**Background**

Builders of presses, test benches and injection machines set a limit on hydraulic pressure that changes during the work cycle. With a hand-set relief valve, the pump works against full pressure even when the machine needs little. They need a proportional pressure relief valve: it spills oil from the pump line P to the return line T at a pressure set by an electric current. The maker is a hydraulic component shop that machines metal in medium batches.

**Goals**

- Hold any pressure up to 315 bar while spilling up to 80 L/min.
- Fall below 20 bar at 80 L/min when the current is off.
- Stay below 380 bar if the amplifier fails at full current. This ceiling is set at the works and guarded against casual tampering.
- Let the machine unload the valve remotely through port X.
- Run continuously, in any position, sealed to IP65 with its plug fitted.

**Constraints**

- Mounting face to ISO 6264 size 10: four M12 bolts on a 53.8 mm square; X, P and T on the centre line, 0, 22.2 and 47.6 mm from one bolt row.
- The return line can stand at 210 bar. An unpressurised drain line with a G1/4 fitting is available. If a fitter joins it to the return line by mistake, nothing may burst.
- Plug to EN 175301-803 form A. The 24 V amplifier regulates current and gives at most 1 A and 20 V.
- Mineral oil, filtered to ISO 4406 20/18/15.
- At most 210 x 90 x 180 mm and 5 kg, with openings closed for shipping.
- 3,000 a year. It is a middle-priced industrial product: cost matters, but not ahead of reliability.
- Tooling must pay back at this volume, and one person tests and sets each valve.

The designer's answer:

## What 315 bar and 80 L/min ask for

At 315 bar, 80 L/min needs an opening of only 7 mm²: 0.00133 m³/s / (0.7 x 269 m/s). With the current off the same flow must pass at under 20 bar, so the valve needs a large opening as well as a strong closing force.

A single stage fails on this. A 6 mm seat already loses about 20 bar at 80 L/min, and at 315 bar it pushes back with 28.3 mm² x 31.5 MPa = 890 N. A small solenoid gives tens of newtons. I therefore use two stages: the solenoid loads a small pilot cone, and oil pressure moves the main poppet.

| Choice | Taken | Alternative and why it loses |
|---|---|---|
| Stages | Pilot and main poppet | Single stage: 890 N at the solenoid |
| Pilot seat | 1.5 mm, 56 N at 315 bar | 2 mm: 99 N, against about 60 N available |
| Solenoid position | Horizontal, on the side of the pilot housing | Upright: 56 body + 99 pilot stage + 88 solenoid = 243 mm, limit 180 |
| Pilot drain | Own port Y | Into T: return pressure adds to the setting, bar for bar |
| Pressure ceiling | Armature lands on the pole; a second pilot valve is still to be added behind it | Landing alone: above 540 bar with the drain misplumbed |
| Housings | Shaped castings | Solid iron blocks, 92 x 78 x 56 and 84 x 57 x 85 mm: 5.8 kg before boring and without the solenoid, limit 5 |

## Main poppet: small lift at pressure, wide opening at rest

The poppet is 18 mm in diameter and seats on a 17.6 mm edge. Its larger top area and a 98 N spring (10.3 mm x 9.5 N/mm) hold it shut. It opens when the chamber above falls about 4 bar behind P at low pressure. At 315 bar this grows to about 17 bar, because the 10.8 mm² of extra top area adds 340 N.

At 315 bar it lifts about 0.2 mm for 80 L/min. Unloaded, a 1.3 mm lift opens about 62 mm² and loses 4 bar. The housing stops it at 4 mm.

Poppet and seat sit in a hardened sleeve, so the iron body carries no wearing edge. The sleeve is 24 mm below and 26 mm above, which lets the lower seal pass the upper bore freely. While the poppet is shut, pressure also holds the sleeve down: (276 - 209) mm² x 31.5 MPa = 2.1 kN. It has 0.1 mm end play, so the housing seats on the body and not on the sleeve.

## Pilot oil and port X

Oil from P passes two 0.9 mm orifices in series to the pilot seat; a third damps the poppet's chamber. At 4 bar in total the first two pass about 0.6 L/min, at 17 bar about 1.2. Port X joins between them, so venting X drains the chamber and opens the poppet.

The pilot cone has 0.1 mm play in its guide and centres itself in the seat. Spent oil leaves through Y.

For shipping, Y takes a soft plug that is pushed in, not screwed. A screwed one, if forgotten, would shut the drain and keep the main poppet closed; this one is pushed outward with about 10 N for each bar behind it.

## Turning current into force

The coil has 1,150 turns of 0.4 mm wire. Its mean turn is 98 mm, so the wire is 112 m long and has 15.7 ohm. At 0.8 A it takes 10 W. With the copper 100 K hotter it needs 17.5 V.

A non-magnetic ring in the pole tube forces the flux across the working gap, and a coned rim on the pole evens the pull over the 2 mm stroke. I estimate 60 N. A brass washer keeps the armature 1 mm off the pole.

The armature pushes the cone through a 27 N/mm spring. Once it has landed, more current adds no force: 2.05 mm x 27 N/mm = 55 N, or 313 bar at the seat. With the main stage's difference and the cone's small lift, the ceiling is about 335 bar. Screwing the pilot seat in or out sets it.

## Holding the oil in

- **Housing joint.** Pressure over the 31.4 mm chamber recess and the 9.8 mm pilot recess gives 26.8 kN. The two M8 screws nearest the load carry about 9.4 kN each, against 24 kN of preload in class 10.9.
- **Solenoid tube.** It normally holds drain oil, but a misplumbed drain brings 210 bar. The 1.95 mm wall then sees 108 MPa of hoop stress. The tube's rear end is free in its seal, so the welds are pushed together.
- **Rear cover.** 487 mm² x 21 MPa = 10.2 kN, or 2.6 kN for each M4 screw.

## Pieces and processes at 3,000 a year

| Pieces | Material | Process and what it asks |
|---|---|---|
| Main body, pilot housing | Cast iron GJL-300 | Sand cast, machined, painted; 1.5° draft, 2 to 3 mm stock, straight drillings |
| Sleeve, main poppet, pilot seat | 16MnCr5 | Turned, case-hardened; guides and seats finished in line |
| Pilot cone | 100Cr6 | Turned, hardened, ground |
| Pole core, pole tube; gap ring | S235; stainless 304 | Turned, laser-welded on coned seams, ground as one |
| Armature, rear cover, bias adjuster, end cap | 11SMnPb30 | Turned from bar |
| Push rod; orifices | Stainless 303; brass C360 | Turned |
| Solenoid case | S235 | Square bar, bored and drilled |
| Coil, bobbin | Copper; PA6-GF30 | Wound on a moulded bobbin, taped, potted |
| Connector base | PA6-GF30 | Moulded over three stamped brass blades |
| Adjuster cap, connector cap; port cover | LDPE; HDPE | Moulded; pulled off by hand |
| Gasket | Silicone | Die cut |
| Washer, nameplate | Brass, aluminium | Laser cut |
| Springs | Spring steel | Coiled, closed ends |

The body's way to T is cored: it is 33 mm wide under a 26 mm bore, where a straight tool cannot reach. The housing is cast solid and drilled.

Screws, nuts, stop clips, O-rings, back-up rings, armature guide rings, plugs and the locating pin are bought in standard sizes.

## Order of assembly

1. Fit orifices, plugs and locating pin. Lower the sleeve with seals and poppet into the body, then the main spring.
2. Screw the pilot seat, with its cone, into the housing from the solenoid side. Add lock nut and clip, and bolt the housing down.
3. Build the solenoid: coil and welded pole enter the case from the front, armature and bias spring from the rear. Close it with the rear cover, pot the coil and fit the connector.
4. Put the pilot spring on the cone and bolt the solenoid on. Bleed, test and set both ends of the pressure range, then lock.
5. Fit nameplate, caps, drain plug and port cover.

## Verdicts against the brief

| Target | Verdict |
|---|---|
| 315 bar at 80 L/min | To be tested; 56 N needed at the seat, about 60 N available |
| Below 20 bar without current | To be tested; springs alone give about 11 bar |
| Below 380 bar at full current | To be tested; about 335 bar as locked, but not secured by the adjuster's stop, which needs a shim |
| Guarded setting | Met: lock nut under a push-on cap |
| Unloading through X | To be tested |
| ISO 6264, G1/4 and plug interfaces | Met as drawn: bolts on a 53.8 mm square, X, P and T 0, 22.2 and 47.6 mm from one row; G1/4 thread 14 mm deep; form A blades 18 mm apart |
| 1 A and 20 V | Met by calculation: 0.8 A, 17.5 V with the copper 100 K hotter |
| Continuous duty, any position, IP65 | To be tested; with the solenoid upright the armature's weight, 0.75 N on 1.77 mm², shifts the setting by about 4 bar |
| 210 bar in the return line, and by mistake in the drain | Missed for the drain: the pump line can then pass 540 bar. Both still to be tested at 1.5 times; solenoid stresses above |
| Oil filtered to ISO 4406 20/18/15 | To be tested; the poppet's gap is 0.007 mm a side, the orifices are 0.9 mm |
| 210 x 90 x 180 mm | To be checked with the second pilot valve in place; 188 x 78 x 163 mm without it, covers on |
| Openings closed for shipping | Met: the port cover closes P, T and X but doesn't reach Y, which has its own bought plug |
| 5 kg | To be weighed with the second pilot valve; 4.45 kg without it |
| Middle price, tooling, one person's setting time | Not costed |

Weak spots, all still open:

- The adjuster's inward stop lies 0.5 mm past the setting. Someone who removes the cap and slackens the nut can reach about 415 bar at 1 A, if the pull then rises to about 70 N. A shim between nut and clip, fitted once the pressure is set, must cut the 0.5 mm to under 0.28 mm: 45 bar at 160 bar per mm. The model doesn't have it yet.
- Landing the armature takes about 57 N, which leaves some 5% of the solenoid's pull. As that pull is an estimate, it must be measured over the stroke at 0.8 A before release; if it falls short, the coil or the pole's rim must change.
- Back pressure at Y adds to the setting. With 210 bar there by mistake, the ceiling rises above 540 bar. Before release, a second pilot valve that back pressure can't shift must be added and tested to hold the pump line below 380 bar; it takes some of the 0.55 kg left. Still to be worked out are its place in the housing, how back pressure is balanced on its cone, and a setting between 335 and 380 bar. The model still lacks this valve.
- The coil must not be wired straight to 24 V, where it would take 1.5 A and 37 W, though an ordinary 24 V plug fits it. The nameplate, blank in the model, must carry this warning, and whether the coil also needs a fuse is to be worked out.
- Hysteresis and damping are known only after testing.

design.py (build123d, millimetres) builds the pieces and their assembly, and ends with product, the parts list, where each made piece names the folder of its shop programs. Part 1 of 2:

FILE: design.py
"""Proportional pilot-operated pressure relief valve, size 10, 315 bar, for a subplate, with its shipping covers.

Oil from P passes two orifices to the pilot seat, and a third to the chamber over the main poppet. The solenoid holds
the pilot cone shut through a spring; when the cone lifts, pilot oil drains to Y, the chamber falls behind P, and the poppet opens P to T.
At the end of its stroke the armature lands on the pole, so that spring and seat fix the highest pressure whatever the current.
"""
from math import cos, pi, radians, sin, tan

from build123d import *


BAR, TANK_BAR = 315, 210  # Y runs without pressure, but bears that of T
STOCK, DRAFT, CAST_R, BLEND_R, ROOT_R = 2.5, 1.5, 3, 2, 1.5  # castings, parted at y = 0
MOULD_DRAFT, DRILL_POINT, EDGE = 1, 140, 0.5
PITCH, FINE = {3: 0.5, 4: 0.7, 5: 0.8, 8: 1.25}, 1
CORD, GLAND_DEPTH, GLAND_W, SLIP, LEAD_IN, FLARE = 2, 1.5, 2.7, 0.04, 60, 0.8  # O-rings are squeezed by a quarter
FLARE_L = FLARE / tan(radians(LEAD_IN / 2))
BACKUP_W, RING_HOLD = 1.4, 0.98  # back-up rings lie on the low-pressure side; a recess grips its O-ring's outside
CLIPS, CLIP_PLAY = {5: (3.2, 7, 0.6), 8: (6, 12, 0.7)}, 0.05  # DIN 6799, by the stem: groove, outside, thickness
NUTS = {5: (8, 2.7), 8: (13, 4)}  # ISO 4035: flats, height
CRUSH_R, CRUSH, CRUSH_L, CAP_PLAY = 0.6, 0.2, 2, 0.2  # crush ribs hold the shipping covers

# Mounting face, ISO 6264 size 10: P lies at x = 0 under the main poppet; heights count from this face
BOLT_PITCH, BOLT_D, BOLT_SEAT_D, BOLT_SEAT_Z = 53.8, 14.5, 19, 25.5
PORT_X, PORT_T, PORT_D, VENT_D, PORT_SEAL, VENT_SEAL = 22.2, -25.4, 14, 4.8, 17, 6
PORTS = [(0, PORT_SEAL), (PORT_T, PORT_SEAL), (PORT_X, VENT_SEAL)]
BOLTS = [(x, side * BOLT_PITCH / 2) for x in (PORT_X, PORT_X - BOLT_PITCH) for side in (-1, 1)]
PIN_AT, PIN_D, PIN_L, PIN_OUT, PIN_HOLE = (0, BOLT_PITCH / 2), 6, 12, 4, 9

# Main body; plans are half outlines of (x, y, corner radius)
BODY_H, BODY_END, FOOT_H, FOOT_Y, WAIST_Y, RIB_Y = 56, 51, 26, 39, 14.5, 32.5
BODY_PLAN = [(-41.3, 0), (-40.3, FOOT_Y, 3), (32.3, FOOT_Y, 3), (33, 23, 1), (41, 23, 8), (BODY_END + STOCK, 15.5), (BODY_END + STOCK + 0.4, 0)]
BODY_SIDE = [(-50, -STOCK - 0.5), (60, -STOCK - 0.5), (60, BODY_H + STOCK + 0.5), (-38.7, BODY_H + STOCK + 0.5)]
BOLT_RECESS = [(-50, WAIST_Y), (-21, WAIST_Y, 10), (-17, RIB_Y, 2), (11.3, RIB_Y, 2), (12.3, WAIST_Y, 10), (32, WAIST_Y, 11), (44, 50), (-50, 50)]
RIB_SHOULDERS = [(-22, 18, 54.5), (-6, 12, 51)]  # from x, y where the slope starts 5 over the joint face, z at the rib's face
GALLERY_D, GALLERY_X, GALLERY_Z, GALLERY_H, GALLERY_W, CORE_D = 33, -1.5, 27, 13, 16, 20  # cored way to T
SCREW_D, SCREW_CLEAR, SCREW_THREAD, SCREW_HOLE = 8, 9, 17.5, 20.5  # class 10.9: 24 kN each against 9 kN of oil
SCREWS = [(x, side * y) for x, y in ((-13.5, 22), (38.5, 16)) for side in (-1, 1)]
KNURLS, KNURL_R, KNURL_DEPTH = 36, 1.2, 0.1

# Pilot drillings
WAY_D, FEED_Z, CROSS_Z, CROSS_FACE, CROSS_SEAT_D, PAST = 4.2, 10, 72, 44, 13.8, 2
PLUG_D, PLUG_L, PLUG_THREAD, SINK_D, SINK = 10, 8, 9.5, 11, 1.5
JET_X, JET_D, JET_L, JET_THREAD, JET_HEAD_D, JET_HEAD_H, JET_BORE, JET_WAY, JET_LAND = 16, 5, 7.5, 8.8, 7, 3, 0.9, 2, 1.5  # 0.6 to 1.3 L/min
SLOT_W, SLOT_DEPTH = 1.2, 1.5
DRAIN_X, DRAIN_D = -26, 5

# Main stage
SLEEVE_Z, SLEEVE_D, SLEEVE_NOSE_D, SLEEVE_STEP, END_PLAY = 17, 26, 24, 23, 0.1  # the housing seats on the body, not on the sleeve
REGISTER_D, REGISTER_H, LEDGE_Z = 26.1, 3, GALLERY_Z - 1  # the sleeve's top centres the housing; the nose's bore opens in a machined ledge
SLEEVE_L = BODY_H + REGISTER_H - SLEEVE_Z - END_PLAY
SLEEVE_GLANDS = [(SLEEVE_NOSE_D, 3.3, 1), (SLEEVE_D, 32, -1)]  # bore, middle of the O-ring, side of the back-up ring
POPPET_D, POPPET_PLAY, POPPET_LAND, POPPET_FLOOR, LIFT = 18, 0.014, 0.2, 4.5, 4  # matched to its sleeve; the seat is 4% less in area
POPPET_LEAD = 0.7  # steeper than the seat, so that the poppet seals on its lower edge
SEAT_H, RECESS_D, RECESS_H, WINDOW_D, WINDOWS = 10, 20, 10, 8, 4
POPPET_Z = SLEEVE_Z + SEAT_H - POPPET_LAND
POPPET_L = BODY_H + REGISTER_H - LIFT - POPPET_Z
BALANCE_AT, BALANCE_W, BALANCE_D = (14, 18, 22), 1, 17.2
POCKET_D, POCKET_DEPTH, CHAMBER_SEAL = 13, 5, 28
MAIN_SPRING = dict(wire=1.8, outer=12.5, active_coils=9, free_length=40, fitted_length=BODY_H + POCKET_DEPTH - POPPET_Z - POPPET_FLOOR)  # 100 N, or 4 bar on the poppet

# Pilot housing
HOUSING_Y, HOUSING_TOP, HOUSING_END, SHOULDER_Z, AXIS_Z = 14, 141, 35.5, 133.5, 109.5
FLANGE_X, FLANGE_T, FLANGE_H, CASE_W = -48.5, 9.5, 47.6, 46
SLAB_PLAN = [(-36, 0), (-35.5, HOUSING_Y, 3.5), (28.7, HOUSING_Y, 3.5), (29.2, 0)]
SHOULDER_PLAN = [(20, 0), (20, HOUSING_Y), (30, HOUSING_Y, 4), (HOUSING_END + STOCK, 5.5, 2.5), (HOUSING_END + STOCK + 0.2, 0)]
FLANGE_PLAN = [(FLANGE_X - 2 * STOCK, 0), (FLANGE_X - 2 * STOCK, CASE_W / 2), (FLANGE_X + FLANGE_T, CASE_W / 2, 2.5), (-34.7, HOUSING_Y, 3), (-26, HOUSING_Y, 3), (-26, 0)]
BOSS_PLAN = [(-39, 0), (-38.5, HOUSING_Y, 3), (-24, HOUSING_Y), (-21.8, 10), (-20, 28.7, 6.7), (-7, 28.7, 6.7), (-5.5, 10),
             (26, 10), (33.5, 22.7, 6.7), (45.2, 22.7, 6.7), (45.8, 0)]
WEB_PLAN = [(-46.8, 0), (-46.5, 10.5, 2), (-30, 10.5, 2), (-30, 0)]  # ties the drain boss to the flange
BULGE = [(21.5, BODY_H - 2 * STOCK), (20, 68), (12, 94)]  # wall round the spring chamber: radius, height
BOSS_TOP, FACING_Z, SCREW_SEAT_Z, SCREW_SEAT_D = 87.5, 88, 86, 14
Y_FACE, Y_Z, Y_BOSS_D, Y_SEAT_D = -47, 73, 22, 25
Y_D, Y_PITCH, Y_CORE, Y_THREAD, Y_DEPTH = 13.16, 1.337, 11.8, 14, 24  # drain port Y: G1/4, ISO 1179
PLATE_X, PLATE_L, PLATE_W, PLATE_T, PLATE_R = -3, 54, 22, 0.5, 2
RIVET_PITCH, RIVET_D, RIVET_L, RIVET_CLEAR = 47.5, 2, 5, 2.2
RIVETS = [(PLATE_X + side * RIVET_PITCH / 2, 0) for side in (-1, 1)]

# Pilot stage, along x; the seat carries 56 N at 315 bar, and the cone works 0.05 to 0.25 off it
SPIGOT_D, SPIGOT_L, SPIGOT_SEAL, DRAIN_END = 16, 5, 18, -13
PILOT_D, PILOT_STEP, TAIL_D, LAND_X, NOSE_D = 12, 2.5, 10, 11, 10
SEAT_IN, SEAT_OUT = 0.5, 1  # to the clip and to the bore's floor: the highest pressure is 335 bar as set, and falls by 160 a turn outward
PILOT_END = LAND_X + SEAT_OUT
PILOT_BORES = [(SPIGOT_D, DRAIN_END), (PILOT_D, PILOT_STEP), (TAIL_D, PILOT_END)]
PILOT_MOUTHS = [(PILOT_D, DRAIN_END), (TAIL_D, PILOT_STEP)]
STEM_D, STEM_END, NOSE_X, EDGE_X, SEAT_D, SEAT_L, THROAT_D, THROAT_END = 8, 49.5, -19.5, -9, 1.5, 1, 1.3, -2.3
SEAT_CLIP_X = HOUSING_END + NUTS[STEM_D][1] + SEAT_IN
PILOT_GLANDS, WAIST_D, WAIST_W = [(PILOT_D, -6.3, -1), (TAIL_D, 6.1, 1)], 8, 6
CROSS_HOLES, CROSS_HOLE_D = (-1.8, -13.1), 2
CONE_D, CONE_ANGLE, CONE_TIP, CONE_PLAY, CONE_LIFT = 5, 20, 1.2, 0.1, 1.5  # the play lets it centre itself in the seat
CONE_L, CONE_COLLAR, SPRING_PIN_D, SPRING_PIN_L = 13.5, 2, 4.8, 6.25

# Solenoid; lengths count back from the flange face
CASE_L, CASE_R, TIE_PITCH, TIE_D, TIE_CLEAR = 55.5, 1, 36.5, 5, 5.5
CASE_BORE, CASE_DEPTH, YOKE_D, YOKE_T, COVER_THREAD, COVER_HOLE = 39, 44.5, 41.5, 5, 7.2, 9
TUBE_D, TUBE_BORE, TUBE_PLAY, TUBE_TO, TUBE_SEAL = 22, 18, 0.1, 61, 21.5
POLE_FACE, POLE_RIM, RIM_TIP, RIM_FOOT, SCARF, POLE_GAP = 19, 3.2, 0.3, 0.2, 1.5, 6  # the coned rim keeps the pull within 3% over the stroke
ARMATURE_D, ARMATURE_L, STROKE, IDLE = 17.6, 38, 2, 1.5  # without current it floats between its springs, IDLE off the cover
ROD_D, ROD_BORE, TENON_D, TENON_L, PRESS = 7.5, 8.5, 4, 8, 0.02
BAND_AT, BAND_W, BAND_T, BAND_PLAY, BAND_GROOVE = (11.5, 33), 4, 1, 0.06, 4.2
BAND_ROOT = TUBE_BORE - 2 * BAND_T - BAND_PLAY
OIL_R, OIL_D, OIL_DEPTH, RESTRICTOR_D, BIAS_D, BIAS_DEPTH = 5.75, 2.5, 25, 1.6, 7, 8
SHIM_D, SHIM_BORE, SHIM_T = 10, 4.2, 1
BOBBIN_L, BOBBIN_D, BOBBIN_BORE, CHEEK, COIL_BORE, COIL_D = CASE_DEPTH - YOKE_T - 0.4, 38.7, 22.1, 1.6, 24.2, 38
WRAP_T, LEAD_SLOT_W, LEAD_SLOT_FLOOR = 0.25, 1.5, 0.9
COVER_D, COVER_L, CAP_D, CAP_L, COVER_PITCH, COVER_SCREW_D, COVER_CLEAR = 41, 19, 26, 14, 24, 4, 4.5
NECK_D, NECK_L, CAP_THREAD, CAP_DEPTH, AIR_ROOM_D = 20, 7, 8, 13, 15
BLEED_AT, BLEED_D, BLEED_SEAT_R, BLEED_SEAT_D, BLEED_THREAD, BLEED_HOLE, BLEED_WASHER, BLEED_TURN = 11, 4, 17.5, 8.2, 7, 10.5, 1, [0, 2700]
ADJUSTER_AT, ADJUSTER_D, ADJUSTER_HEAD, ADJUSTER_STEM, ADJUSTER_L, ADJUSTER_TRAVEL = 11.5, 10, 6, 5, 19, 1
NUT_AT, NUT_WELL_D = 23.5, 14  # room for a box spanner
WINDING, PULL = dict(turns=1150, wire=0.4, amps=0.8), 60  # 15 layers, 15.7 ohm, fed by a current-regulated amplifier; newtons over the stroke
RIM_END = POLE_FACE + POLE_RIM
TUBE_FROM = RIM_END + POLE_GAP
ARMATURE_AT = POLE_FACE + SHIM_T + STROKE
PILOT_SPRING = dict(wire=1.4, outer=8, active_coils=5, free_length=16.05, fitted_length=2 * SPRING_PIN_L + STROKE + CONE_LIFT)  # 27 N/mm: 56 N at full stroke
ROD_L = ARMATURE_AT - SHIM_T + EDGE_X - CONE_L - PILOT_SPRING["fitted_length"] - FLANGE_X
SOCKET = ARMATURE_AT + ARMATURE_L + IDLE - CASE_L
ADJUSTER_END = ADJUSTER_AT + ADJUSTER_HEAD + ADJUSTER_TRAVEL
BIAS_CLIP_AT = NUT_AT + NUTS[ADJUSTER_STEM][1] + ADJUSTER_TRAVEL
BIAS_AT = ARMATURE_AT + ARMATURE_L - BIAS_DEPTH
BIAS_SPRING = dict(wire=0.5, outer=6.5, active_coils=9, free_length=18.5, fitted_length=CASE_L + ADJUSTER_AT - BIAS_AT)  # 1.1 N: about 11 bar without current

# Connector, EN 175301-803 form A
CONNECTOR_AT, GASKET_W, GASKET_T, GASKET_SQUEEZE, BASE_W, BASE_H, BASE_R = 37.5, 32, 1.5, 0.25, 31.5, 9, 4
STEP_W, STEP_R, FACE_H, BASE_WALL, INSERT_D, INSERT_L = 28, 2.5, 11, 2.5, 4, 6
BASE_PITCH, BASE_SCREW_D, BASE_CLEAR, BASE_FLOOR, BASE_THREAD, BASE_HOLE = 20, 3, 3.4, 3.5, 4, 4.75  # blind over the coil
CORNER_BOSS, CENTRE_BOSS, SCREW_WELL = (4.5, 4.7), (3.8, 4), (2.9, 3.05)  # radii below and above
BLADE_W, BLADE_T, BLADE_OUT, BLADE_IN, BLADE_PITCH, BLADE_R, EYE_D, EYES = 6.3, 0.8, 9.5, 7, 18, 1, 1.2, (-1.75, -5)
EARTH_LEAD, EARTH_AT, EARTH_THREAD, TAG_T = 1, 9.5, 5, 0.5  # the earth blade makes first; its screw stands over the case's rear wall
BLADES = [Rot(Z=angle) * Pos(0, BLADE_PITCH / 2, FACE_H + ahead) * Rot(X=90) for angle, ahead in ((180, 0), (0, 0), (90, EARTH_LEAD))]  # 1, 2, earth
LEAD_AT, LEAD_D, CHANNEL_X = -3, 6, 17.5
GASKET_SLOT, COLLAR_D, COLLAR_H = (25.5, 8.5, 4), 5.6, GASKET_T - GASKET_SQUEEZE  # collars bear on the case and set the squeeze

# Caps and port cover
HOOD_W, HOOD_H, HOOD_WINDOW, HOOD_WINDOW_Z = 31, 15.5, (3.4, 1.8), 10.8
HOOD_ROOF, HOOD_WALL, HOOD_RIB_PITCH = 12.7, 1, 20
EAR_AT, EAR, NOTCH_W, NOTCH_R = (14.5, 10), (6, 9, 2), 11.5, 30
GUARD_D, GUARD_L, GUARD_R = 17, 14.2, 2.5
GUARD_BORE, GUARD_WALL, GUARD_SOCKET, GUARD_BEAD, GUARD_GRIP = 15.3, 1, 7.9, 7.55, 4  # a bead in its socket catches in the stem's thread
TRAY_H, TRAY_WALL, PEG_D, PEG_H, PEG_GRIP, PEG_RIBS = 4.5, 1.5, 14, 3, 0.1, 6  # only the ribs grip
LIP_X, LIP_L, LIP_H = -43.5, 50, 8
TRAY_PLAN = [(-44.5, 26, 6), (-41.5, 34.5, 5), (34, 34.5, 8), (34, 20, 2), (46.5, 15.5, 3)]


def square(pitch):
    return [(x * pitch / 2, y * pitch / 2) for x, y in ((-1, -1), (1, -1), (1, 1), (-1, 1))]


def thread_end(d, pitch, shoulder, tip):
    """Outline of a threaded stub: relief at the shoulder, chamfer at the tip."""
    root = d / 2 - 0.75 * pitch
    return [(root, shoulder), (root, shoulder + 2 * pitch), (d / 2, shoulder + 2 * pitch), (d / 2, tip - 0.75 * pitch), (root, tip)]


def barrel(d, z0, z1, edge=EDGE):
    """Outline of a cylinder with both edges broken."""
    return [(d / 2 - edge, z0), (d / 2, z0 + edge), (d / 2, z1 - edge), (d / 2 - edge, z1)]


def spring_pin(shoulder):
    """Outline of a pin that guides the pilot spring."""
    return [*barrel(SPRING_PIN_D, shoulder - SPRING_PIN_L, shoulder)[:2], (SPRING_PIN_D / 2, shoulder)]


def steps(z, *rows):
    """Outline of stepped cylinders from z, a row (diameter, up to) each."""
    return [point for (d, end), start in zip(rows, [z, *(row[1] for row in rows)]) for point in ((d / 2, start), (d / 2, end))]


def scarf(tip, way):
    """Outline of a coned seam of the gap ring, from the outside in to its tip."""
    r, foot = (TUBE_D - TUBE_PLAY) / 2, tip - way * SCARF
    return [(r, foot), (r - RIM_FOOT, foot), (TUBE_BORE / 2 + RIM_TIP, tip)]


def gland(d, z, side):
    """Root diameter, middle and width of the groove for an O-ring and its back-up ring."""
    return d - 2 * GLAND_DEPTH, z + side * BACKUP_W / 2, GLAND_W + abs(side) * BACKUP_W


def clip_groove(d, z):
    """The same for a clip that stands on z."""
    root, _, thickness = CLIPS[d]
    return root, z + (thickness - CLIP_PLAY) / 2, thickness + CLIP_PLAY


def recess_d(seal):
    return round((seal + 2 * CORD) * RING_HOLD, 1)


# Turned outlines, (radius, z) with z rising
SLEEVE_OUT = [(SLEEVE_NOSE_D / 2 - EDGE, 0), ((SLEEVE_NOSE_D - SLIP) / 2, 1), ((SLEEVE_NOSE_D - SLIP) / 2, SLEEVE_STEP), *barrel(SLEEVE_D - SLIP, SLEEVE_STEP + 2, SLEEVE_L)[1:]]
SLEEVE_IN = [*steps(0, (PORT_D, SEAT_H - (POPPET_D - PORT_D) / 2)), *steps(SEAT_H, (POPPET_D, SLEEVE_L - 1.5)), (POPPET_D / 2 + 0.4, SLEEVE_L)]
POPPET_OUT = [(POPPET_D / 2 - POPPET_LAND, 0), ((POPPET_D - POPPET_PLAY) / 2, POPPET_LEAD), *barrel(POPPET_D - POPPET_PLAY, 0, POPPET_L)[2:]]
JET_OUT = [*steps(-JET_HEAD_H, (JET_HEAD_D, 0)), *thread_end(JET_D, PITCH[JET_D], 0, JET_L)]
PILOT_NOSE = [(NOSE_D / 2 - EDGE, NOSE_X), *steps(NOSE_X + EDGE, (NOSE_D, -LAND_X - 1)), *steps(-LAND_X, (PILOT_D - SLIP, 0))]
PILOT_TAIL = [*steps(0, (TAIL_D - SLIP, LAND_X - 0.8)), (TAIL_D / 2 - 0.3, LAND_X), *thread_end(STEM_D, FINE, LAND_X, STEM_END)]
CONE_R, CONE_SLOPE = (CONE_D - CONE_PLAY) / 2, tan(radians(CONE_ANGLE))
CONE_NOSE = [(CONE_R, CONE_COLLAR - CONE_L), (CONE_R, (SEAT_D / 2 - CONE_R) / CONE_SLOPE), (SEAT_D / 2 - CONE_TIP * CONE_SLOPE, CONE_TIP)]
CONE_OUT = [*spring_pin(-CONE_L), *steps(-CONE_L, (ROD_D, CONE_COLLAR - CONE_L)), *CONE_NOSE]
CORE_OUT = [(SPIGOT_D / 2 - EDGE, -SPIGOT_L), *steps(EDGE - SPIGOT_L, (SPIGOT_D - TUBE_PLAY, 0), (YOKE_D - TUBE_PLAY, YOKE_T)), ((TUBE_D - TUBE_PLAY) / 2, YOKE_T), *scarf(RIM_END, 1)]
CORE_IN = steps(-SPIGOT_L, (ROD_BORE, POLE_FACE), (TUBE_BORE, RIM_END))
RING_IN = [*scarf(RIM_END, 1)[1:], *steps(RIM_END, (TUBE_BORE, TUBE_FROM)), *scarf(TUBE_FROM, -1)[:0:-1]]
RING_OUT = steps(RIM_END - SCARF, (TUBE_D - TUBE_PLAY, TUBE_FROM + SCARF))
TUBE_IN = [*steps(TUBE_FROM, (TUBE_BORE, TUBE_TO - EDGE)), (TUBE_BORE / 2 + EDGE, TUBE_TO)]
TUBE_OUT = [*scarf(TUBE_FROM, -1)[::-1], ((TUBE_D - TUBE_PLAY) / 2, TUBE_TO - 1.5), (TUBE_D / 2 - 0.6, TUBE_TO)]
ARMATURE_OUT = barrel(ARMATURE_D, 0, ARMATURE_L, 0.2)
ROD_OUT = [*spring_pin(-ROD_L), *steps(-ROD_L, (ROD_D, 0), (TENON_D + PRESS, TENON_L - 1)), (TENON_D / 2 - 0.3, TENON_L)]
COVER_OUT = [*barrel(COVER_D, 0, COVER_L, 0.3), *thread_end(NECK_D, FINE, COVER_L, COVER_L + NECK_L)]
COVER_IN = [*steps(0, (TUBE_D - TUBE_PLAY + 2 * GLAND_DEPTH, GLAND_W), (TUBE_D, SOCKET), (AIR_ROOM_D, BLEED_AT)),
            (ADJUSTER_D / 2 + FLARE, BLEED_AT), *steps(BLEED_AT + FLARE_L, (ADJUSTER_D, ADJUSTER_END))]
CAP_OUT = [(CAP_D / 2, 0), *barrel(CAP_D, 0, CAP_L, 1)[2:]]
CAP_IN = steps(0, (NECK_D, CAP_THREAD), (NECK_D + EDGE, CAP_DEPTH))
ADJUSTER_OUT = [*barrel(ADJUSTER_D - TUBE_PLAY, 0, ADJUSTER_HEAD, 0.3), *thread_end(ADJUSTER_STEM, PITCH[ADJUSTER_STEM], ADJUSTER_HEAD, ADJUSTER_L)]
ADJUSTER_GLAND = (ADJUSTER_D, 3.4, 0)
DECK_HOLES = [(square(BASE_PITCH), BASE_THREAD, BASE_HOLE), ([(-EARTH_AT, 0)], EARTH_THREAD, EARTH_THREAD + PAST)]  # under the connector

UP, DOWN = (Align.CENTER, Align.CENTER, Align.MIN), (Align.CENTER, Align.CENTER, Align.MAX)
UNDER, RIGHT, LEFT = Rot(X=180), Rot(Y=90), Rot(Y=-90)  # these turn +z to -z, +x and -x


def rounded(corners, plane=Plane.XY):
    """A face through corners (u, v) or (u, v, radius)."""
    with BuildSketch(plane) as sketch:
        Polygon(*[corner[:2] for corner in corners], align=None)
        for u, v, *radius in corners:
            if radius:
                fillet(sketch.vertices().sort_by_distance((u, v, 0))[0], *radius)
    return sketch.sketch


def turned(outside, inside=None):
    """The half section between two outlines."""
    return rounded([*outside, *(inside or [(0, outside[0][1]), (0, outside[-1][1])])[::-1]], Plane.XZ)


def drill(d, depth):
    """Cuts a hole that ends in the drill's point at the current locations."""
    point = d / 2 / tan(radians(DRILL_POINT / 2))
    add(Solid.revolve(rounded([(0, 0), (d / 2, 0), (d / 2, -depth), (0, -depth - point)], Plane.XZ).face(), 360, Axis.Z), mode=Mode.SUBTRACT)


def groove(root, z, width):
    """Cuts a groove round the z axis."""
    revolve(rounded([*steps(z - width / 2, (root, z + width / 2)), *steps(z + width / 2, (2 * root, z - width / 2))], Plane.XZ), mode=Mode.SUBTRACT)


def lead_in(d):
    """Cones the mouth of a bore for its O-ring."""
    add(make_turned([(d / 2, -FLARE_L), (d / 2 + FLARE, 0)]), mode=Mode.SUBTRACT)


def driver_slot(z):
    with Locations((0, 0, z)):
        Box(20, SLOT_W, 2 * SLOT_DEPTH, mode=Mode.SUBTRACT)


def crush_rib(height):
    """A drafted rib with a straight grip and a lead-in at its tip."""
    root = height - CRUSH_L
    return make_turned([(CRUSH_R + root * tan(radians(MOULD_DRAFT)), 0), (CRUSH_R, root), (CRUSH_R, height - CRUSH_R), (CRUSH_R - 2 * CRUSH, height)])


def jet_drilling(face, z):
    """Cuts a plugged cross drilling with a seat for an orifice, in to the main axis."""
    with Locations(Pos(face, 0, z) * RIGHT):
        Hole(PLUG_D / 2, PLUG_THREAD)
        Hole((PLUG_D - FINE) / 2, face - JET_X)
        Hole(JET_D / 2, face - JET_X + JET_THREAD)
        drill(WAY_D, face + PAST)


def drafted(side):
    """A side outline that narrows away from the parting."""
    with BuildPart() as block:
        extrude(rounded(side, Plane.XZ), FOOT_Y + 5, both=True, taper=DRAFT)
    return block.part


def lump(plan, z0, z1, radius):
    """Half of one of the housing's masses, drafted above and below, its edges rounded."""
    slope = FOOT_Y * tan(radians(DRAFT))
    with BuildPart() as half:
        extrude(rounded(plan, Plane.XY.offset(z0 - 1)), z1 - z0 + 2, dir=(0, 0, 1))
        extrude(rounded([(0, z0), (FOOT_Y, z0 + slope), (FOOT_Y, z1 - slope), (0, z1)], Plane.YZ), 80, both=True, mode=Mode.INTERSECT)
        ends = half.faces().sort_by(Axis.Z)
        fillet([e for e in ends[0].edges() + ends[-1].edges() if e.center().Y > 0.1 and e.center().X > plan[0][0] + 0.01], radius)
        split(bisect_by=Plane.XY.offset(BULGE[0][1]))
    return half.part


def body_casting():
    with BuildPart() as recess:
        extrude(rounded(BOLT_RECESS, Plane.XY.offset(FOOT_H)), BODY_H, dir=(0, 0, 1))
        split(bisect_by=Plane((0, FOOT_Y + 12, FOOT_H)).rotated((-1, 0, 0)))
        fillet(recess.faces().sort_by(Axis.Z)[0].edges(), ROOT_R)
    with BuildPart() as casting:
        extrude(rounded(BODY_PLAN, Plane.XY.offset(-10)), BODY_H + 20, dir=(0, 0, 1))
        add(recess.part, mode=Mode.SUBTRACT)
        fillet(casting.edges(Select.NEW).filter_by_position(Axis.Z, 0, BODY_H), BLEND_R)
        for x, y, z in RIB_SHOULDERS:
            side = [(y, BODY_H + 5), (RIB_Y - 0.3, z, CAST_R), (RIB_Y + 1, z - 10), (FOOT_Y, BODY_H + 5)]
            extrude(rounded(side, Plane.YZ.offset(x).rotated((0, 0, DRAFT))), PORT_X - x, dir=(1, 0, 0), mode=Mode.SUBTRACT)
        add(drafted(BODY_SIDE), mode=Mode.INTERSECT)
        mirror(about=Plane.XZ)
    return casting.part


def gallery():
    """The cored room that leads from the sleeve's windows to T."""
    with BuildPart() as room:
        with BuildSketch(Plane.XY.offset(GALLERY_Z)) as outline:
            with Locations((GALLERY_X, 0)):
                Circle(GALLERY_D / 2)
            SlotCenterPoint((PORT_T / 2, 0), (0, 0), GALLERY_W)
            fillet(outline.vertices().filter_by_position(Axis.X, PORT_T + 1, GALLERY_X), CAST_R)
        extrude(amount=GALLERY_H)
        fillet(room.edges().filter_by(Plane.XY), BLEND_R)
    return room.part


def make_main_body():
    with BuildPart() as body:
        add(body_casting())
        with Locations((BODY_END, 0, 0)):
            Box(120, 100, BODY_H, align=(Align.MAX, Align.CENTER, Align.MIN), mode=Mode.INTERSECT)
        add(gallery(), mode=Mode.SUBTRACT)
        for x, seal in PORTS:
            with Locations(Pos(x, 0) * UNDER):
                Hole(recess_d(seal) / 2, GLAND_DEPTH)
                drill(*((VENT_D, BODY_H / 2) if x == PORT_X else (PORT_D, GALLERY_Z + PAST)))
        with Locations(Pos(*PIN_AT) * UNDER):
            drill(PIN_D, PIN_HOLE)
        with Locations((0, 0, BOLT_SEAT_Z)), Locations(*BOLTS):
            Hole(BOLT_D / 2)
            Cylinder(BOLT_SEAT_D / 2, BODY_H, align=UP, mode=Mode.SUBTRACT)
        with Locations((0, 0, BODY_H)):
            Hole(SLEEVE_NOSE_D / 2, BODY_H - SLEEVE_Z)
            Hole(SLEEVE_D / 2, BODY_H - LEDGE_Z)
            lead_in(SLEEVE_D)
            with Locations((PORT_X, 0)):
                drill(WAY_D, BODY_H / 2)
            with Locations(*SCREWS):
                Hole(SCREW_D / 2, SCREW_THREAD)
                drill(SCREW_D - PITCH[SCREW_D], SCREW_HOLE)
        with Locations((0, 0, LEDGE_Z)):
            lead_in(SLEEVE_NOSE_D)
        jet_drilling(BODY_END, FEED_Z)
    return body.part


def housing_casting():
    low = BODY_H - 4 * STOCK
    with BuildPart() as casting:
        add(lump(SLAB_PLAN, low, HOUSING_TOP + EDGE, CAST_R))
        with BuildSketch(Plane.XZ):
            with BuildLine():
                ThreePointArc(*BULGE)
                Polyline(BULGE[-1], (0, BULGE[-1][1]), (0, BULGE[0][1]), BULGE[0])
            make_face()
        revolve(revolution_arc=180)
        fillet([e for e in casting.edges().filter_by(GeomType.BSPLINE) if abs(e.center().Y - HOUSING_Y) < 0.01 and e.center().Z < AXIS_Z], 10)
        add(lump(SHOULDER_PLAN, low, SHOULDER_Z, BLEND_R))
        add(lump(BOSS_PLAN, low, BOSS_TOP, 1))
        fillet([e for e in casting.edges(Select.NEW) if e.center().X > BOSS_PLAN[3][0] and e.center().Y > 1 and e.center().Z > BODY_H], BLEND_R)
        add(lump(WEB_PLAN, AXIS_Z, AXIS_Z + FLANGE_H / 2, 1))  # carries the blend from the flange's top into the wall
        fillet([e for e in casting.edges(Select.NEW) if e.center().Y > 1], BLEND_R)
        add(lump(FLANGE_PLAN, AXIS_Z - FLANGE_H / 2, AXIS_Z + FLANGE_H / 2, BLEND_R))
        add(lump(WEB_PLAN, Y_Z, AXIS_Z, 1))
        with BuildSketch(Plane.YZ.offset(DRAIN_X)), Locations((0, Y_Z)):
            Circle(Y_BOSS_D / 2)
        extrude(amount=FLANGE_X - 2 * STOCK - DRAIN_X)
        left, bottom = FLANGE_X - STOCK - 0.5, BODY_H - STOCK - 0.5
        add(drafted([(left, bottom), (60, bottom), (60, 160), (left, 160)]), mode=Mode.INTERSECT)
        split(bisect_by=Plane.XZ, keep=Keep.BOTTOM)
        mirror(about=Plane.XZ)
    return casting.part


def make_pilot_housing():
    with BuildPart() as housing:
        add(housing_casting())
        with Locations((FLANGE_X, 0, BODY_H)):
            Box(120, 100, HOUSING_TOP - BODY_H, align=(Align.MIN, Align.CENTER, Align.MIN), mode=Mode.INTERSECT)
        with Locations((HOUSING_END, 0, FACING_Z)):
            Box(20, 100, 60, align=(Align.MIN, Align.CENTER, Align.MIN), mode=Mode.SUBTRACT)
        with Locations((0, 0, SCREW_SEAT_Z)), Locations(*SCREWS):
            Hole(SCREW_CLEAR / 2)
            Cylinder(SCREW_SEAT_D / 2, 60, align=UP, mode=Mode.SUBTRACT)
        with Locations((0, 0, HOUSING_TOP)), Locations(*RIVETS):
            drill(RIVET_D, RIVET_L + 1)
        with Locations(Pos(0, 0, BODY_H) * UNDER):
            Hole(recess_d(CHAMBER_SEAL) / 2, GLAND_DEPTH)
            Hole(REGISTER_D / 2, REGISTER_H)  # its floor keeps the sleeve in and stops the poppet
            Hole(POCKET_D / 2, POCKET_DEPTH)
            Hole(JET_D / 2, POCKET_DEPTH + JET_THREAD)
            drill(WAY_D, AXIS_Z - BODY_H - PAST)
            with Locations((PORT_X, 0)):
                Hole(recess_d(VENT_SEAL) / 2, GLAND_DEPTH)
                drill(WAY_D, CROSS_Z - BODY_H)
            with Locations((DRAIN_X, 0)):
                CounterBoreHole(PLUG_D / 2, SINK_D / 2, SINK, SINK + PLUG_THREAD)  # keeps the taper plug off the joint face
                drill(PLUG_D - FINE, Y_Z - BODY_H)
                drill(DRAIN_D, AXIS_Z - BODY_H - PAST)
        jet_drilling(CROSS_FACE, CROSS_Z)
        with Locations(Pos(CROSS_FACE, 0, CROSS_Z) * RIGHT):
            Cylinder(CROSS_SEAT_D / 2, 5, align=UP, mode=Mode.SUBTRACT)
        with Locations(Pos(FLANGE_X, 0, AXIS_Z) * LEFT):
            Hole(recess_d(SPIGOT_SEAL) / 2, GLAND_DEPTH)
            for d, end in PILOT_BORES:
                Hole(d / 2, end - FLANGE_X)
            Hole(STEM_D / 2)
            with GridLocations(TIE_PITCH, TIE_PITCH, 2, 2):
                Hole(TIE_D / 2, 2 * FLANGE_T)
        for d, x in PILOT_MOUTHS:
            with Locations(Pos(x, 0, AXIS_Z) * LEFT):
                lead_in(d)
        with Locations(Pos(Y_FACE, 0, Y_Z) * LEFT):
            Cylinder(Y_SEAT_D / 2, 5, align=UP, mode=Mode.SUBTRACT)
            Hole(Y_D / 2, Y_THREAD)
            drill(Y_CORE, Y_DEPTH)
    return housing.part


def make_sleeve():
    with BuildPart() as sleeve:
        revolve(turned(SLEEVE_OUT, SLEEVE_IN))
        for row in SLEEVE_GLANDS:
            groove(*gland(*row))
        with Locations((0, 0, SEAT_H + RECESS_H / 2)):
            Cylinder(RECESS_D / 2, RECESS_H, mode=Mode.SUBTRACT)
            with PolarLocations(SLEEVE_D / 2, WINDOWS), Locations(RIGHT):
                Hole(WINDOW_D / 2, WINDOW_D)
    return sleeve.part


def make_main_poppet():
    with BuildPart() as poppet:
        revolve(turned(POPPET_OUT))
        for z in BALANCE_AT:
            groove(BALANCE_D, z, BALANCE_W)
        with Locations((0, 0, POPPET_L)):
            Hole(POCKET_D / 2, POPPET_L - POPPET_FLOOR)
    return poppet.part


def make_orifice():
    with BuildPart() as jet:
        revolve(turned(JET_OUT))
        Hole(JET_BORE / 2)
        with Locations((0, 0, JET_L)):
            drill(JET_WAY, JET_L + JET_HEAD_H - SLOT_DEPTH - JET_LAND)
        driver_slot(-JET_HEAD_H)
    return jet.part


def make_pilot_seat():
    with BuildPart() as seat:
        revolve(turned(PILOT_NOSE + PILOT_TAIL))
        for row in PILOT_GLANDS:
            groove(*gland(*row))
        groove(*clip_groove(STEM_D, SEAT_CLIP_X))
        groove(WAIST_D, 0, WAIST_W)
        with Locations(Pos(0, 0, NOSE_X) * UNDER):
            Hole(CONE_D / 2, EDGE_X - NOSE_X)
            Hole(SEAT_D / 2, EDGE_X + SEAT_L - NOSE_X)
            drill(THROAT_D, THROAT_END - NOSE_X)
        with Locations(*[Pos(0, 0, z) * RIGHT for z in CROSS_HOLES]):
            Hole(CROSS_HOLE_D / 2)
        driver_slot(STEM_END)
    return seat.part


def make_turned(outside, inside=None):
    with BuildPart() as piece:
        revolve(turned(outside, inside))
    return piece.part


def make_pilot_cone():
    return make_turned(CONE_OUT)


def make_spring(wire, outer, fitted_length, **_):
    # a coil with closed ends, drawn as the tube that it fills
    return make_turned(steps(0, (outer, fitted_length)), steps(0, (outer - 2 * wire, fitted_length)))


def make_main_spring():
    return make_spring(**MAIN_SPRING)


def make_pilot_spring():
    return make_spring(**PILOT_SPRING)


def make_bias_spring():
    return make_spring(**BIAS_SPRING)


def make_solenoid_case():
    """Its +x side carries the connector."""
    with BuildPart() as case:
        with BuildSketch():
            RectangleRounded(CASE_W, CASE_W, CASE_R)
        extrude(amount=CASE_L)
        Hole(YOKE_D / 2, YOKE_T)
        Hole(CASE_BORE / 2, CASE_DEPTH)
        Hole(TUBE_D / 2)
        with Locations((CHANNEL_X, 0)):  # the leads run here as the coil goes in
            Hole(LEAD_D / 2, CONNECTOR_AT + LEAD_D)
        with GridLocations(TIE_PITCH, TIE_PITCH, 2, 2):
            Hole(TIE_CLEAR / 2)
        with Locations((0, 0, CASE_L)), GridLocations(COVER_PITCH, COVER_PITCH, 2, 2):
            Hole(COVER_SCREW_D / 2, COVER_THREAD)
            drill(COVER_SCREW_D - PITCH[COVER_SCREW_D], COVER_HOLE)
        with Locations(Pos(CASE_W / 2, 0, CONNECTOR_AT) * RIGHT):
            with Locations((-LEAD_AT, 0)):
                Hole(LEAD_D / 2, CASE_W / 4)
            for places, thread, depth in DECK_HOLES:
                with Locations(*places):
                    Hole(BASE_SCREW_D / 2, thread)
                    drill(BASE_SCREW_D - PITCH[BASE_SCREW_D], depth)
    return case.part


def make_pole_core():
    return make_turned(CORE_OUT, CORE_IN)


def make_gap_ring():
    return make_turned(RING_OUT, RING_IN)


def make_pole_tube():
    return make_turned(TUBE_OUT, TUBE_IN)


def make_armature():
    with BuildPart() as armature:
        revolve(turned(ARMATURE_OUT))
        for z in BAND_AT:
            groove(BAND_ROOT, z, BAND_GROOVE)
        with Locations(UNDER):
            drill(TENON_D, TENON_L + 1)
        with Locations((0, 0, ARMATURE_L)):
            Hole(BIAS_D / 2, BIAS_DEPTH)
            with PolarLocations(OIL_R, 2):
                drill(OIL_D, OIL_DEPTH)
                Hole(RESTRICTOR_D / 2)
    return armature.part


def make_push_rod():
    return make_turned(ROD_OUT)


def make_ring(bore, outside, height):
    return make_turned(steps(0, (outside, height)), steps(0, (bore, height)))


def make_anti_stick_washer():
    return make_ring(SHIM_BORE, SHIM_D, SHIM_T)


def cheek(d):
    """Thickness of the bobbin's drafted cheeks at diameter d."""
    return CHEEK - (d - COIL_BORE) / 2 * tan(radians(2 * MOULD_DRAFT))


def make_bobbin():
    mouth = BOBBIN_BORE / 2 + BOBBIN_L / 2 * tan(radians(MOULD_DRAFT / 2))
    with BuildPart() as bobbin:
        revolve(turned([*steps(0, (BOBBIN_D, cheek(BOBBIN_D))), *steps(CHEEK, (COIL_BORE, BOBBIN_L / 2))], [(mouth, 0), (BOBBIN_BORE / 2, BOBBIN_L / 2)]))
        with Locations((COIL_BORE / 2, 0, LEAD_SLOT_FLOOR)):  # the winding's ends run out in these slots
            Box(BOBBIN_D, LEAD_SLOT_W, CHEEK - LEAD_SLOT_FLOOR, align=(Align.MIN, Align.CENTER, Align.MIN), mode=Mode.SUBTRACT)
        mirror(about=Plane.XY.offset(BOBBIN_L / 2))
    return bobbin.part


def make_coil():
    return make_turned(steps(cheek(COIL_D), (COIL_D, BOBBIN_L - cheek(COIL_D))), steps(CHEEK, (COIL_BORE, BOBBIN_L - CHEEK)))


def make_coil_wrap():
    """Tape that covers the winding and anchors the splices of its two leads."""
    return make_ring(COIL_D, COIL_D + 2 * WRAP_T, BOBBIN_L - 2 * cheek(COIL_D))


def make_rear_cover():
    with BuildPart() as cover:
        revolve(turned(COVER_OUT, [*COVER_IN, *steps(ADJUSTER_END, (ADJUSTER_STEM, NUT_AT), (NUT_WELL_D, COVER_L + NECK_L))]))
        with GridLocations(COVER_PITCH, COVER_PITCH, 2, 2):
            Hole(COVER_CLEAR / 2)
        with Locations(Pos(BLEED_SEAT_R, 0, BLEED_AT) * RIGHT):
            Cylinder(BLEED_SEAT_D / 2, 5, align=UP, mode=Mode.SUBTRACT)
            Hole(BLEED_D / 2, BLEED_THREAD)
            drill(BLEED_D - PITCH[BLEED_D], BLEED_HOLE)
    return cover.part


def make_bias_adjuster():
    with BuildPart() as adjuster:
        revolve(turned(ADJUSTER_OUT))
        groove(*gland(*ADJUSTER_GLAND))
        groove(*clip_groove(ADJUSTER_STEM, BIAS_CLIP_AT - ADJUSTER_AT))
        driver_slot(ADJUSTER_L)
    return adjuster.part


def make_end_cap():
    with BuildPart() as cap:
        revolve(turned(CAP_OUT))
        revolve(turned(CAP_IN), mode=Mode.SUBTRACT)
    return cap.part


def make_blade():
    with BuildPart() as blade:
        with BuildSketch():
            with Locations((0, (BLADE_OUT - BLADE_IN) / 2)):
                RectangleRounded(BLADE_W, BLADE_OUT + BLADE_IN, BLADE_R)
            with Locations(*[(0, y) for y in EYES]):  # one keys it in the base, one takes the lead
                Circle(EYE_D / 2, mode=Mode.SUBTRACT)
        extrude(amount=BLADE_T / 2, both=True)
    return blade.part


def base_hollow():
    """The wiring room under the connector base, between its five bosses."""
    with BuildPart() as room:
        with BuildSketch():
            Rectangle(STEP_W - BASE_WALL, STEP_W - BASE_WALL)
        extrude(amount=FACE_H - BASE_WALL, taper=MOULD_DRAFT)
        with GridLocations(BASE_PITCH, BASE_PITCH, 2, 2):
            Cone(*CORNER_BOSS, FACE_H, align=UP, mode=Mode.SUBTRACT)
        with Locations((0, 0, FACE_H)):
            Cone(*CENTRE_BOSS, INSERT_L + 2, align=DOWN, mode=Mode.SUBTRACT)
    return room.part


def make_connector_base():
    with BuildPart() as base:
        for width, radius, height in ((BASE_W, BASE_R, BASE_H), (STEP_W, STEP_R, FACE_H)):
            with BuildSketch():
                RectangleRounded(width, width, radius)
            extrude(amount=height, taper=MOULD_DRAFT if width == BASE_W else 0)
        add(base_hollow(), mode=Mode.SUBTRACT)
        with GridLocations(BASE_PITCH, BASE_PITCH, 2, 2):
            Cylinder(COLLAR_D / 2, COLLAR_H, align=DOWN)
        with Locations((0, 0, FACE_H)):
            Hole(INSERT_D / 2, INSERT_L + 1)
            with GridLocations(BASE_PITCH, BASE_PITCH, 2, 2):
                Hole(BASE_CLEAR / 2)
                Cone(*SCREW_WELL, FACE_H - BASE_FLOOR, align=DOWN, mode=Mode.SUBTRACT)
        with Locations(*BLADES):
            add(make_blade(), mode=Mode.SUBTRACT)
    return base.part


def make_gasket():
    with BuildPart() as gasket:
        with BuildSketch():
            RectangleRounded(GASKET_W, GASKET_W, BASE_R)
            RectangleRounded(*GASKET_SLOT, mode=Mode.SUBTRACT)
            with GridLocations(BASE_PITCH, BASE_PITCH, 2, 2):
                Circle(COLLAR_D / 2, mode=Mode.SUBTRACT)
        extrude(amount=GASKET_T)
    return gasket.part


def hood_hollow():
    with BuildPart() as room:
        with BuildSketch():
            RectangleRounded(STEP_W + CAP_PLAY, STEP_W + CAP_PLAY, STEP_R)
        extrude(amount=FACE_H - BASE_H)
        extrude(room.faces().sort_by(Axis.Z)[-1], HOOD_ROOF - FACE_H + BASE_H, taper=MOULD_DRAFT)
        with PolarLocations(STEP_W / 2 + CRUSH_R - CRUSH, 4), GridLocations(0, HOOD_RIB_PITCH, 1, 2), Locations(Pos(0, 0, HOOD_ROOF) * UNDER):
            add(crush_rib(HOOD_ROOF), mode=Mode.SUBTRACT)
    return room.part


def make_connector_cap():
    deck = HOOD_ROOF + HOOD_WALL
    with BuildPart() as cap:
        with BuildSketch():
            RectangleRounded(HOOD_W, HOOD_W, BASE_R)
        extrude(amount=HOOD_H, taper=MOULD_DRAFT)
        with BuildSketch(Plane.XY.offset(HOOD_H)), PolarLocations(0, 2), Locations(EAR_AT):  # pull ears
            RectangleRounded(*EAR[:2], 2)
        extrude(amount=-EAR[2])
        fillet(cap.edges().group_by(Axis.Z)[-1], 0.8)
        with BuildSketch(Plane.XY.offset(HOOD_H)):
            RectangleRounded(STEP_W - EDGE, STEP_W - EDGE, STEP_R)
        extrude(amount=deck - HOOD_H, mode=Mode.SUBTRACT)
        with BuildSketch(Plane.XZ), Locations((0, deck + NOTCH_R - 0.2)):  # thumb notches in the rim
            Circle(NOTCH_R)
            Rectangle(NOTCH_W, 3 * NOTCH_R, mode=Mode.INTERSECT)
        extrude(amount=HOOD_W, both=True, mode=Mode.SUBTRACT)
        add(hood_hollow(), mode=Mode.SUBTRACT)
        with BuildSketch(Plane.XZ), Locations((0, HOOD_WINDOW_Z)):
            Rectangle(*HOOD_WINDOW)
        extrude(amount=HOOD_W, mode=Mode.SUBTRACT)
    return cap.part


def guard_hollow():
    roof, socket = GUARD_L - GUARD_WALL, GUARD_SOCKET / 2
    mouth, boss = roof - GUARD_GRIP, socket + GUARD_WALL
    return make_turned([(GUARD_BORE / 2, 0), (GUARD_BORE / 2 - 0.2, roof, GUARD_R - GUARD_WALL), (boss, roof), (boss - 0.15, mouth),
                        (socket, mouth), (GUARD_BEAD / 2, mouth + FINE / 2), (socket, mouth + FINE), (socket, roof)])


def make_adjuster_cap():
    with BuildPart() as cap:
        revolve(turned([(GUARD_D / 2, 0), (GUARD_D / 2 - 0.2, GUARD_L, GUARD_R)]))
        add(guard_hollow(), mode=Mode.SUBTRACT)
    return cap.part


def tray(inset):
    """The port cover's outside, or, one wall in, its hollow; four pegs stand in the bolt holes."""
    with BuildPart() as form:
        with BuildSketch():
            add(rounded([*((x, -y, r) for x, y, r in TRAY_PLAN), *TRAY_PLAN[::-1]]))
            if inset:
                offset(amount=-inset)
        extrude(amount=TRAY_H - inset, taper=MOULD_DRAFT)
        with BuildSketch(Plane.XY.offset(TRAY_H - inset)), Locations(*BOLTS):
            Circle(PEG_D / 2 - inset)
        extrude(amount=PEG_H, taper=MOULD_DRAFT)
        fillet(form.edges().group_by(Axis.Z)[-1], EDGE if inset else 1)
    return form.part


def make_port_cover():
    with BuildPart() as cover:
        add(tray(0))
        add(tray(TRAY_WALL), mode=Mode.SUBTRACT)
        with Locations((0, 0, TRAY_H)), Locations(*BOLTS), PolarLocations(BOLT_D / 2 + PEG_GRIP - CRUSH_R, PEG_RIBS):
            add(crush_rib(PEG_H - EDGE))
        with BuildSketch(Plane.XY.offset(TRAY_H)), Locations((LIP_X, 0)):  # lip to pull it off by
            SlotOverall(LIP_L, TRAY_WALL, rotation=90)
        extrude(amount=LIP_H, taper=MOULD_DRAFT)
        with Locations(PIN_AT):
            Hole(PIN_D / 2 + 1)
    return cover.part


def make_nameplate():
    with BuildPart() as plate:
        with BuildSketch():
            RectangleRounded(PLATE_L, PLATE_W, PLATE_R)
            with GridLocations(RIVET_PITCH, 0, 2, 1):
                Circle(RIVET_CLEAR / 2, mode=Mode.SUBTRACT)
        extrude(amount=PLATE_T)
    return plate.part


def hex_socket(flats, z, depth):
    corner = flats / 2 / cos(radians(30))
    extrude(rounded([(corner * cos(radians(a)), corner * sin(radians(a))) for a in range(30, 390, 60)], Plane.XY.offset(z)), -depth, mode=Mode.SUBTRACT)


def make_screw(d, length):
    """ISO 4762."""
    head, flats = {3: (5.5, 2.5), 4: (7, 3), 5: (8.5, 4), 8: (13, 6)}[d]
    with BuildPart() as screw:
        revolve(turned([(d / 2 - 0.4, -length), *steps(0.4 - length, (d, 0)), (head / 2, 0), (head / 2, d, d / 8)]))
        hex_socket(flats, d, 0.55 * d)
        if d == SCREW_D:
            with BuildSketch(), PolarLocations(head / 2 + KNURL_R - KNURL_DEPTH, KNURLS):
                Circle(KNURL_R)
            extrude(amount=d, mode=Mode.SUBTRACT)
    return screw.part


def make_nut(d):
    """ISO 4035."""
    flats, height = NUTS[d]
    with BuildPart() as nut:
        with BuildSketch():
            RegularPolygon(flats / 2, 6, major_radius=False)
        extrude(amount=height)
        revolve(turned([(flats / 2, 0), (flats / 2 + 0.8 * height, height / 2), (flats / 2, height)]), mode=Mode.INTERSECT)
        Hole(d / 2)
    return nut.part


def make_clip(d):
    """DIN 6799."""
    root, outside, thickness = CLIPS[d]
    with BuildPart() as clip:
        with BuildSketch():
            Circle(outside / 2)
            Circle(root / 2, mode=Mode.SUBTRACT)
            Rectangle(outside, 0.85 * root, align=(Align.MIN, Align.CENTER), mode=Mode.SUBTRACT)
        extrude(amount=thickness)
    return clip.part


def make_screw_plug():
    with BuildPart() as plug:
        revolve(turned(barrel(PLUG_D, -PLUG_L, 0)))  # its 1:16 taper is drawn parallel
        hex_socket(5, 0, 4)
    return plug.part


def make_o_ring(bore):
    with BuildPart() as ring:
        Torus((bore + CORD) / 2, CORD / 2)  # drawn unsqueezed
    return ring.part


def make_backup_ring(d):
    with BuildPart() as ring:
        add(make_ring(d - 2 * GLAND_DEPTH, d, BACKUP_W))
        with Locations((d / 2, 0, BACKUP_W / 2)):  # scarf cut
            Box(d / 2, d / 2, 0.1, rotation=(30, 0, 0), mode=Mode.SUBTRACT)
    return ring.part


def make_split_ring(bore, outside, height):
    with BuildPart() as ring:
        revolve(turned(steps(0, (outside, height)), steps(0, (bore, height))), revolution_arc=350)
    return ring.part


def make_earth_tag():
    with BuildPart() as tag:
        with BuildSketch():
            Circle(3)
            SlotCenterPoint((2.5, 0), (5, 0), 2.5)
            Circle(1.6, mode=Mode.SUBTRACT)
        extrude(amount=TAG_T)
    return tag.part


if __name__ == "__main__":
    def at(x=0, y=0, z=0):
        """A place over the mounting face, which stands on the port cover."""
        return Pos(x, y, TRAY_H + z)

    def pilot(x):
        return at(x, 0, AXIS_Z) * RIGHT

    def solenoid(back):
        return at(FLANGE_X - back, 0, AXIS_Z) * LEFT

    def behind(d, z, side):
        """The place of a gland's back-up ring."""
        return Pos(0, 0, z + (side * (GLAND_W + BACKUP_W) - BACKUP_W) / 2)

    deck = at(FLANGE_X - CONNECTOR_AT, 0, AXIS_Z + CASE_W / 2)
    socket = deck * Pos(0, 0, COLLAR_H)
    bleed = at(FLANGE_X - CASE_L - BLEED_AT, 0, AXIS_Z + BLEED_SEAT_R)
    orifice, plug, blade = make_orifice(), make_screw_plug(), make_blade()
    rivet = make_turned([(RIVET_D / 2 - 0.2, -RIVET_L), *steps(EDGE - RIVET_L, (RIVET_D, 0)), (1.8, 0), (1.8, 1.3, 1.2)])

    assembly = Compound(children=[
        at() * make_main_body(),  # Main body-1
        at() * make_pilot_housing(),  # Pilot housing-1
        *[at(x, y, SCREW_SEAT_Z) * make_screw(SCREW_D, 45) for x, y in SCREWS],  # Housing screw
        at(*PIN_AT, -PIN_OUT) * make_split_ring(3.6, PIN_D + PRESS, PIN_L),  # Locating pin-1
        *[at(x, 0, GLAND_DEPTH / 2) * make_o_ring(PORT_SEAL) for x in (0, PORT_T)],  # Port seal
        *[at(PORT_X, 0, z + GLAND_DEPTH / 2) * make_o_ring(VENT_SEAL) for z in (0, BODY_H)],  # Pilot way seal
        Pos() * make_port_cover(),  # Port cover-1
        at(z=SLEEVE_Z) * make_sleeve(),  # Sleeve-1
        at(z=SLEEVE_Z + SLEEVE_GLANDS[0][1]) * make_o_ring(SLEEVE_NOSE_D - 2 * GLAND_DEPTH),  # Lower sleeve seal-1
        at(z=SLEEVE_Z + SLEEVE_GLANDS[1][1]) * make_o_ring(SLEEVE_D - 2 * GLAND_DEPTH),  # Upper sleeve seal-1
        at(z=SLEEVE_Z) * behind(*SLEEVE_GLANDS[0]) * make_backup_ring(SLEEVE_NOSE_D),  # Lower backup ring-1
        at(z=SLEEVE_Z) * behind(*SLEEVE_GLANDS[1]) * make_backup_ring(SLEEVE_D),  # Upper backup ring-1
        at(z=POPPET_Z) * make_main_poppet(),  # Main poppet-1
        at(z=POPPET_Z + POPPET_FLOOR) * make_main_spring(),  # Main spring-1
        at(z=BODY_H + GLAND_DEPTH / 2) * make_o_ring(CHAMBER_SEAL),  # Chamber seal-1
        *[at(JET_X, 0, z) * LEFT * orifice for z in (FEED_Z, CROSS_Z)],  # Orifice
        at(z=BODY_H + POCKET_DEPTH) * orifice,  # Orifice-3
        *[at(x, 0, z) * RIGHT * plug for x, z in ((BODY_END, FEED_Z), (CROSS_FACE, CROSS_Z))],  # Screw plug
        at(DRAIN_X, 0, BODY_H + SINK) * UNDER * plug,  # Screw plug-3
        pilot(0) * make_pilot_seat(),  # Pilot seat-1
        pilot(PILOT_GLANDS[0][1]) * make_o_ring(PILOT_D - 2 * GLAND_DEPTH),  # Seat seal-1
        pilot(PILOT_GLANDS[1][1]) * make_o_ring(TAIL_D - 2 * GLAND_DEPTH),  # Stem seal-1
        pilot(0) * behind(*PILOT_GLANDS[0]) * make_backup_ring(PILOT_D),  # Seat backup ring-1
        pilot(0) * behind(*PILOT_GLANDS[1]) * make_backup_ring(TAIL_D),  # Stem backup ring-1
        pilot(HOUSING_END) * make_nut(STEM_D),  # Seat lock nut-1
        pilot(SEAT_CLIP_X) * make_clip(STEM_D),  # Seat stop clip-1
        pilot(STEM_END + GUARD_WALL - GUARD_L) * make_adjuster_cap(),  # Adjuster cap-1
        at(Y_FACE, 0, Y_Z) * LEFT * make_turned([(Y_D / 2 - 1, -8), *steps(-7, (Y_D + PRESS, 0), (18, 5))]),  # Drain plug-1
        pilot(EDGE_X) * make_pilot_cone(),  # Pilot cone-1
        pilot(EDGE_X - CONE_L) * UNDER * make_pilot_spring(),  # Pilot spring-1
        solenoid(-GLAND_DEPTH / 2) * make_o_ring(SPIGOT_SEAL),  # Flange seal-1
        solenoid(0) * make_pole_core(),  # Pole core-1
        solenoid(0) * make_gap_ring(),  # Gap ring-1
        solenoid(0) * make_pole_tube(),  # Pole tube-1
        solenoid(CASE_DEPTH - BOBBIN_L) * make_bobbin(),  # Bobbin-1
        solenoid(CASE_DEPTH - BOBBIN_L) * make_coil(),  # Coil-1
        solenoid(CASE_DEPTH - BOBBIN_L + cheek(COIL_D)) * make_coil_wrap(),  # Coil wrap-1
        solenoid(0) * make_solenoid_case(),  # Solenoid case-1
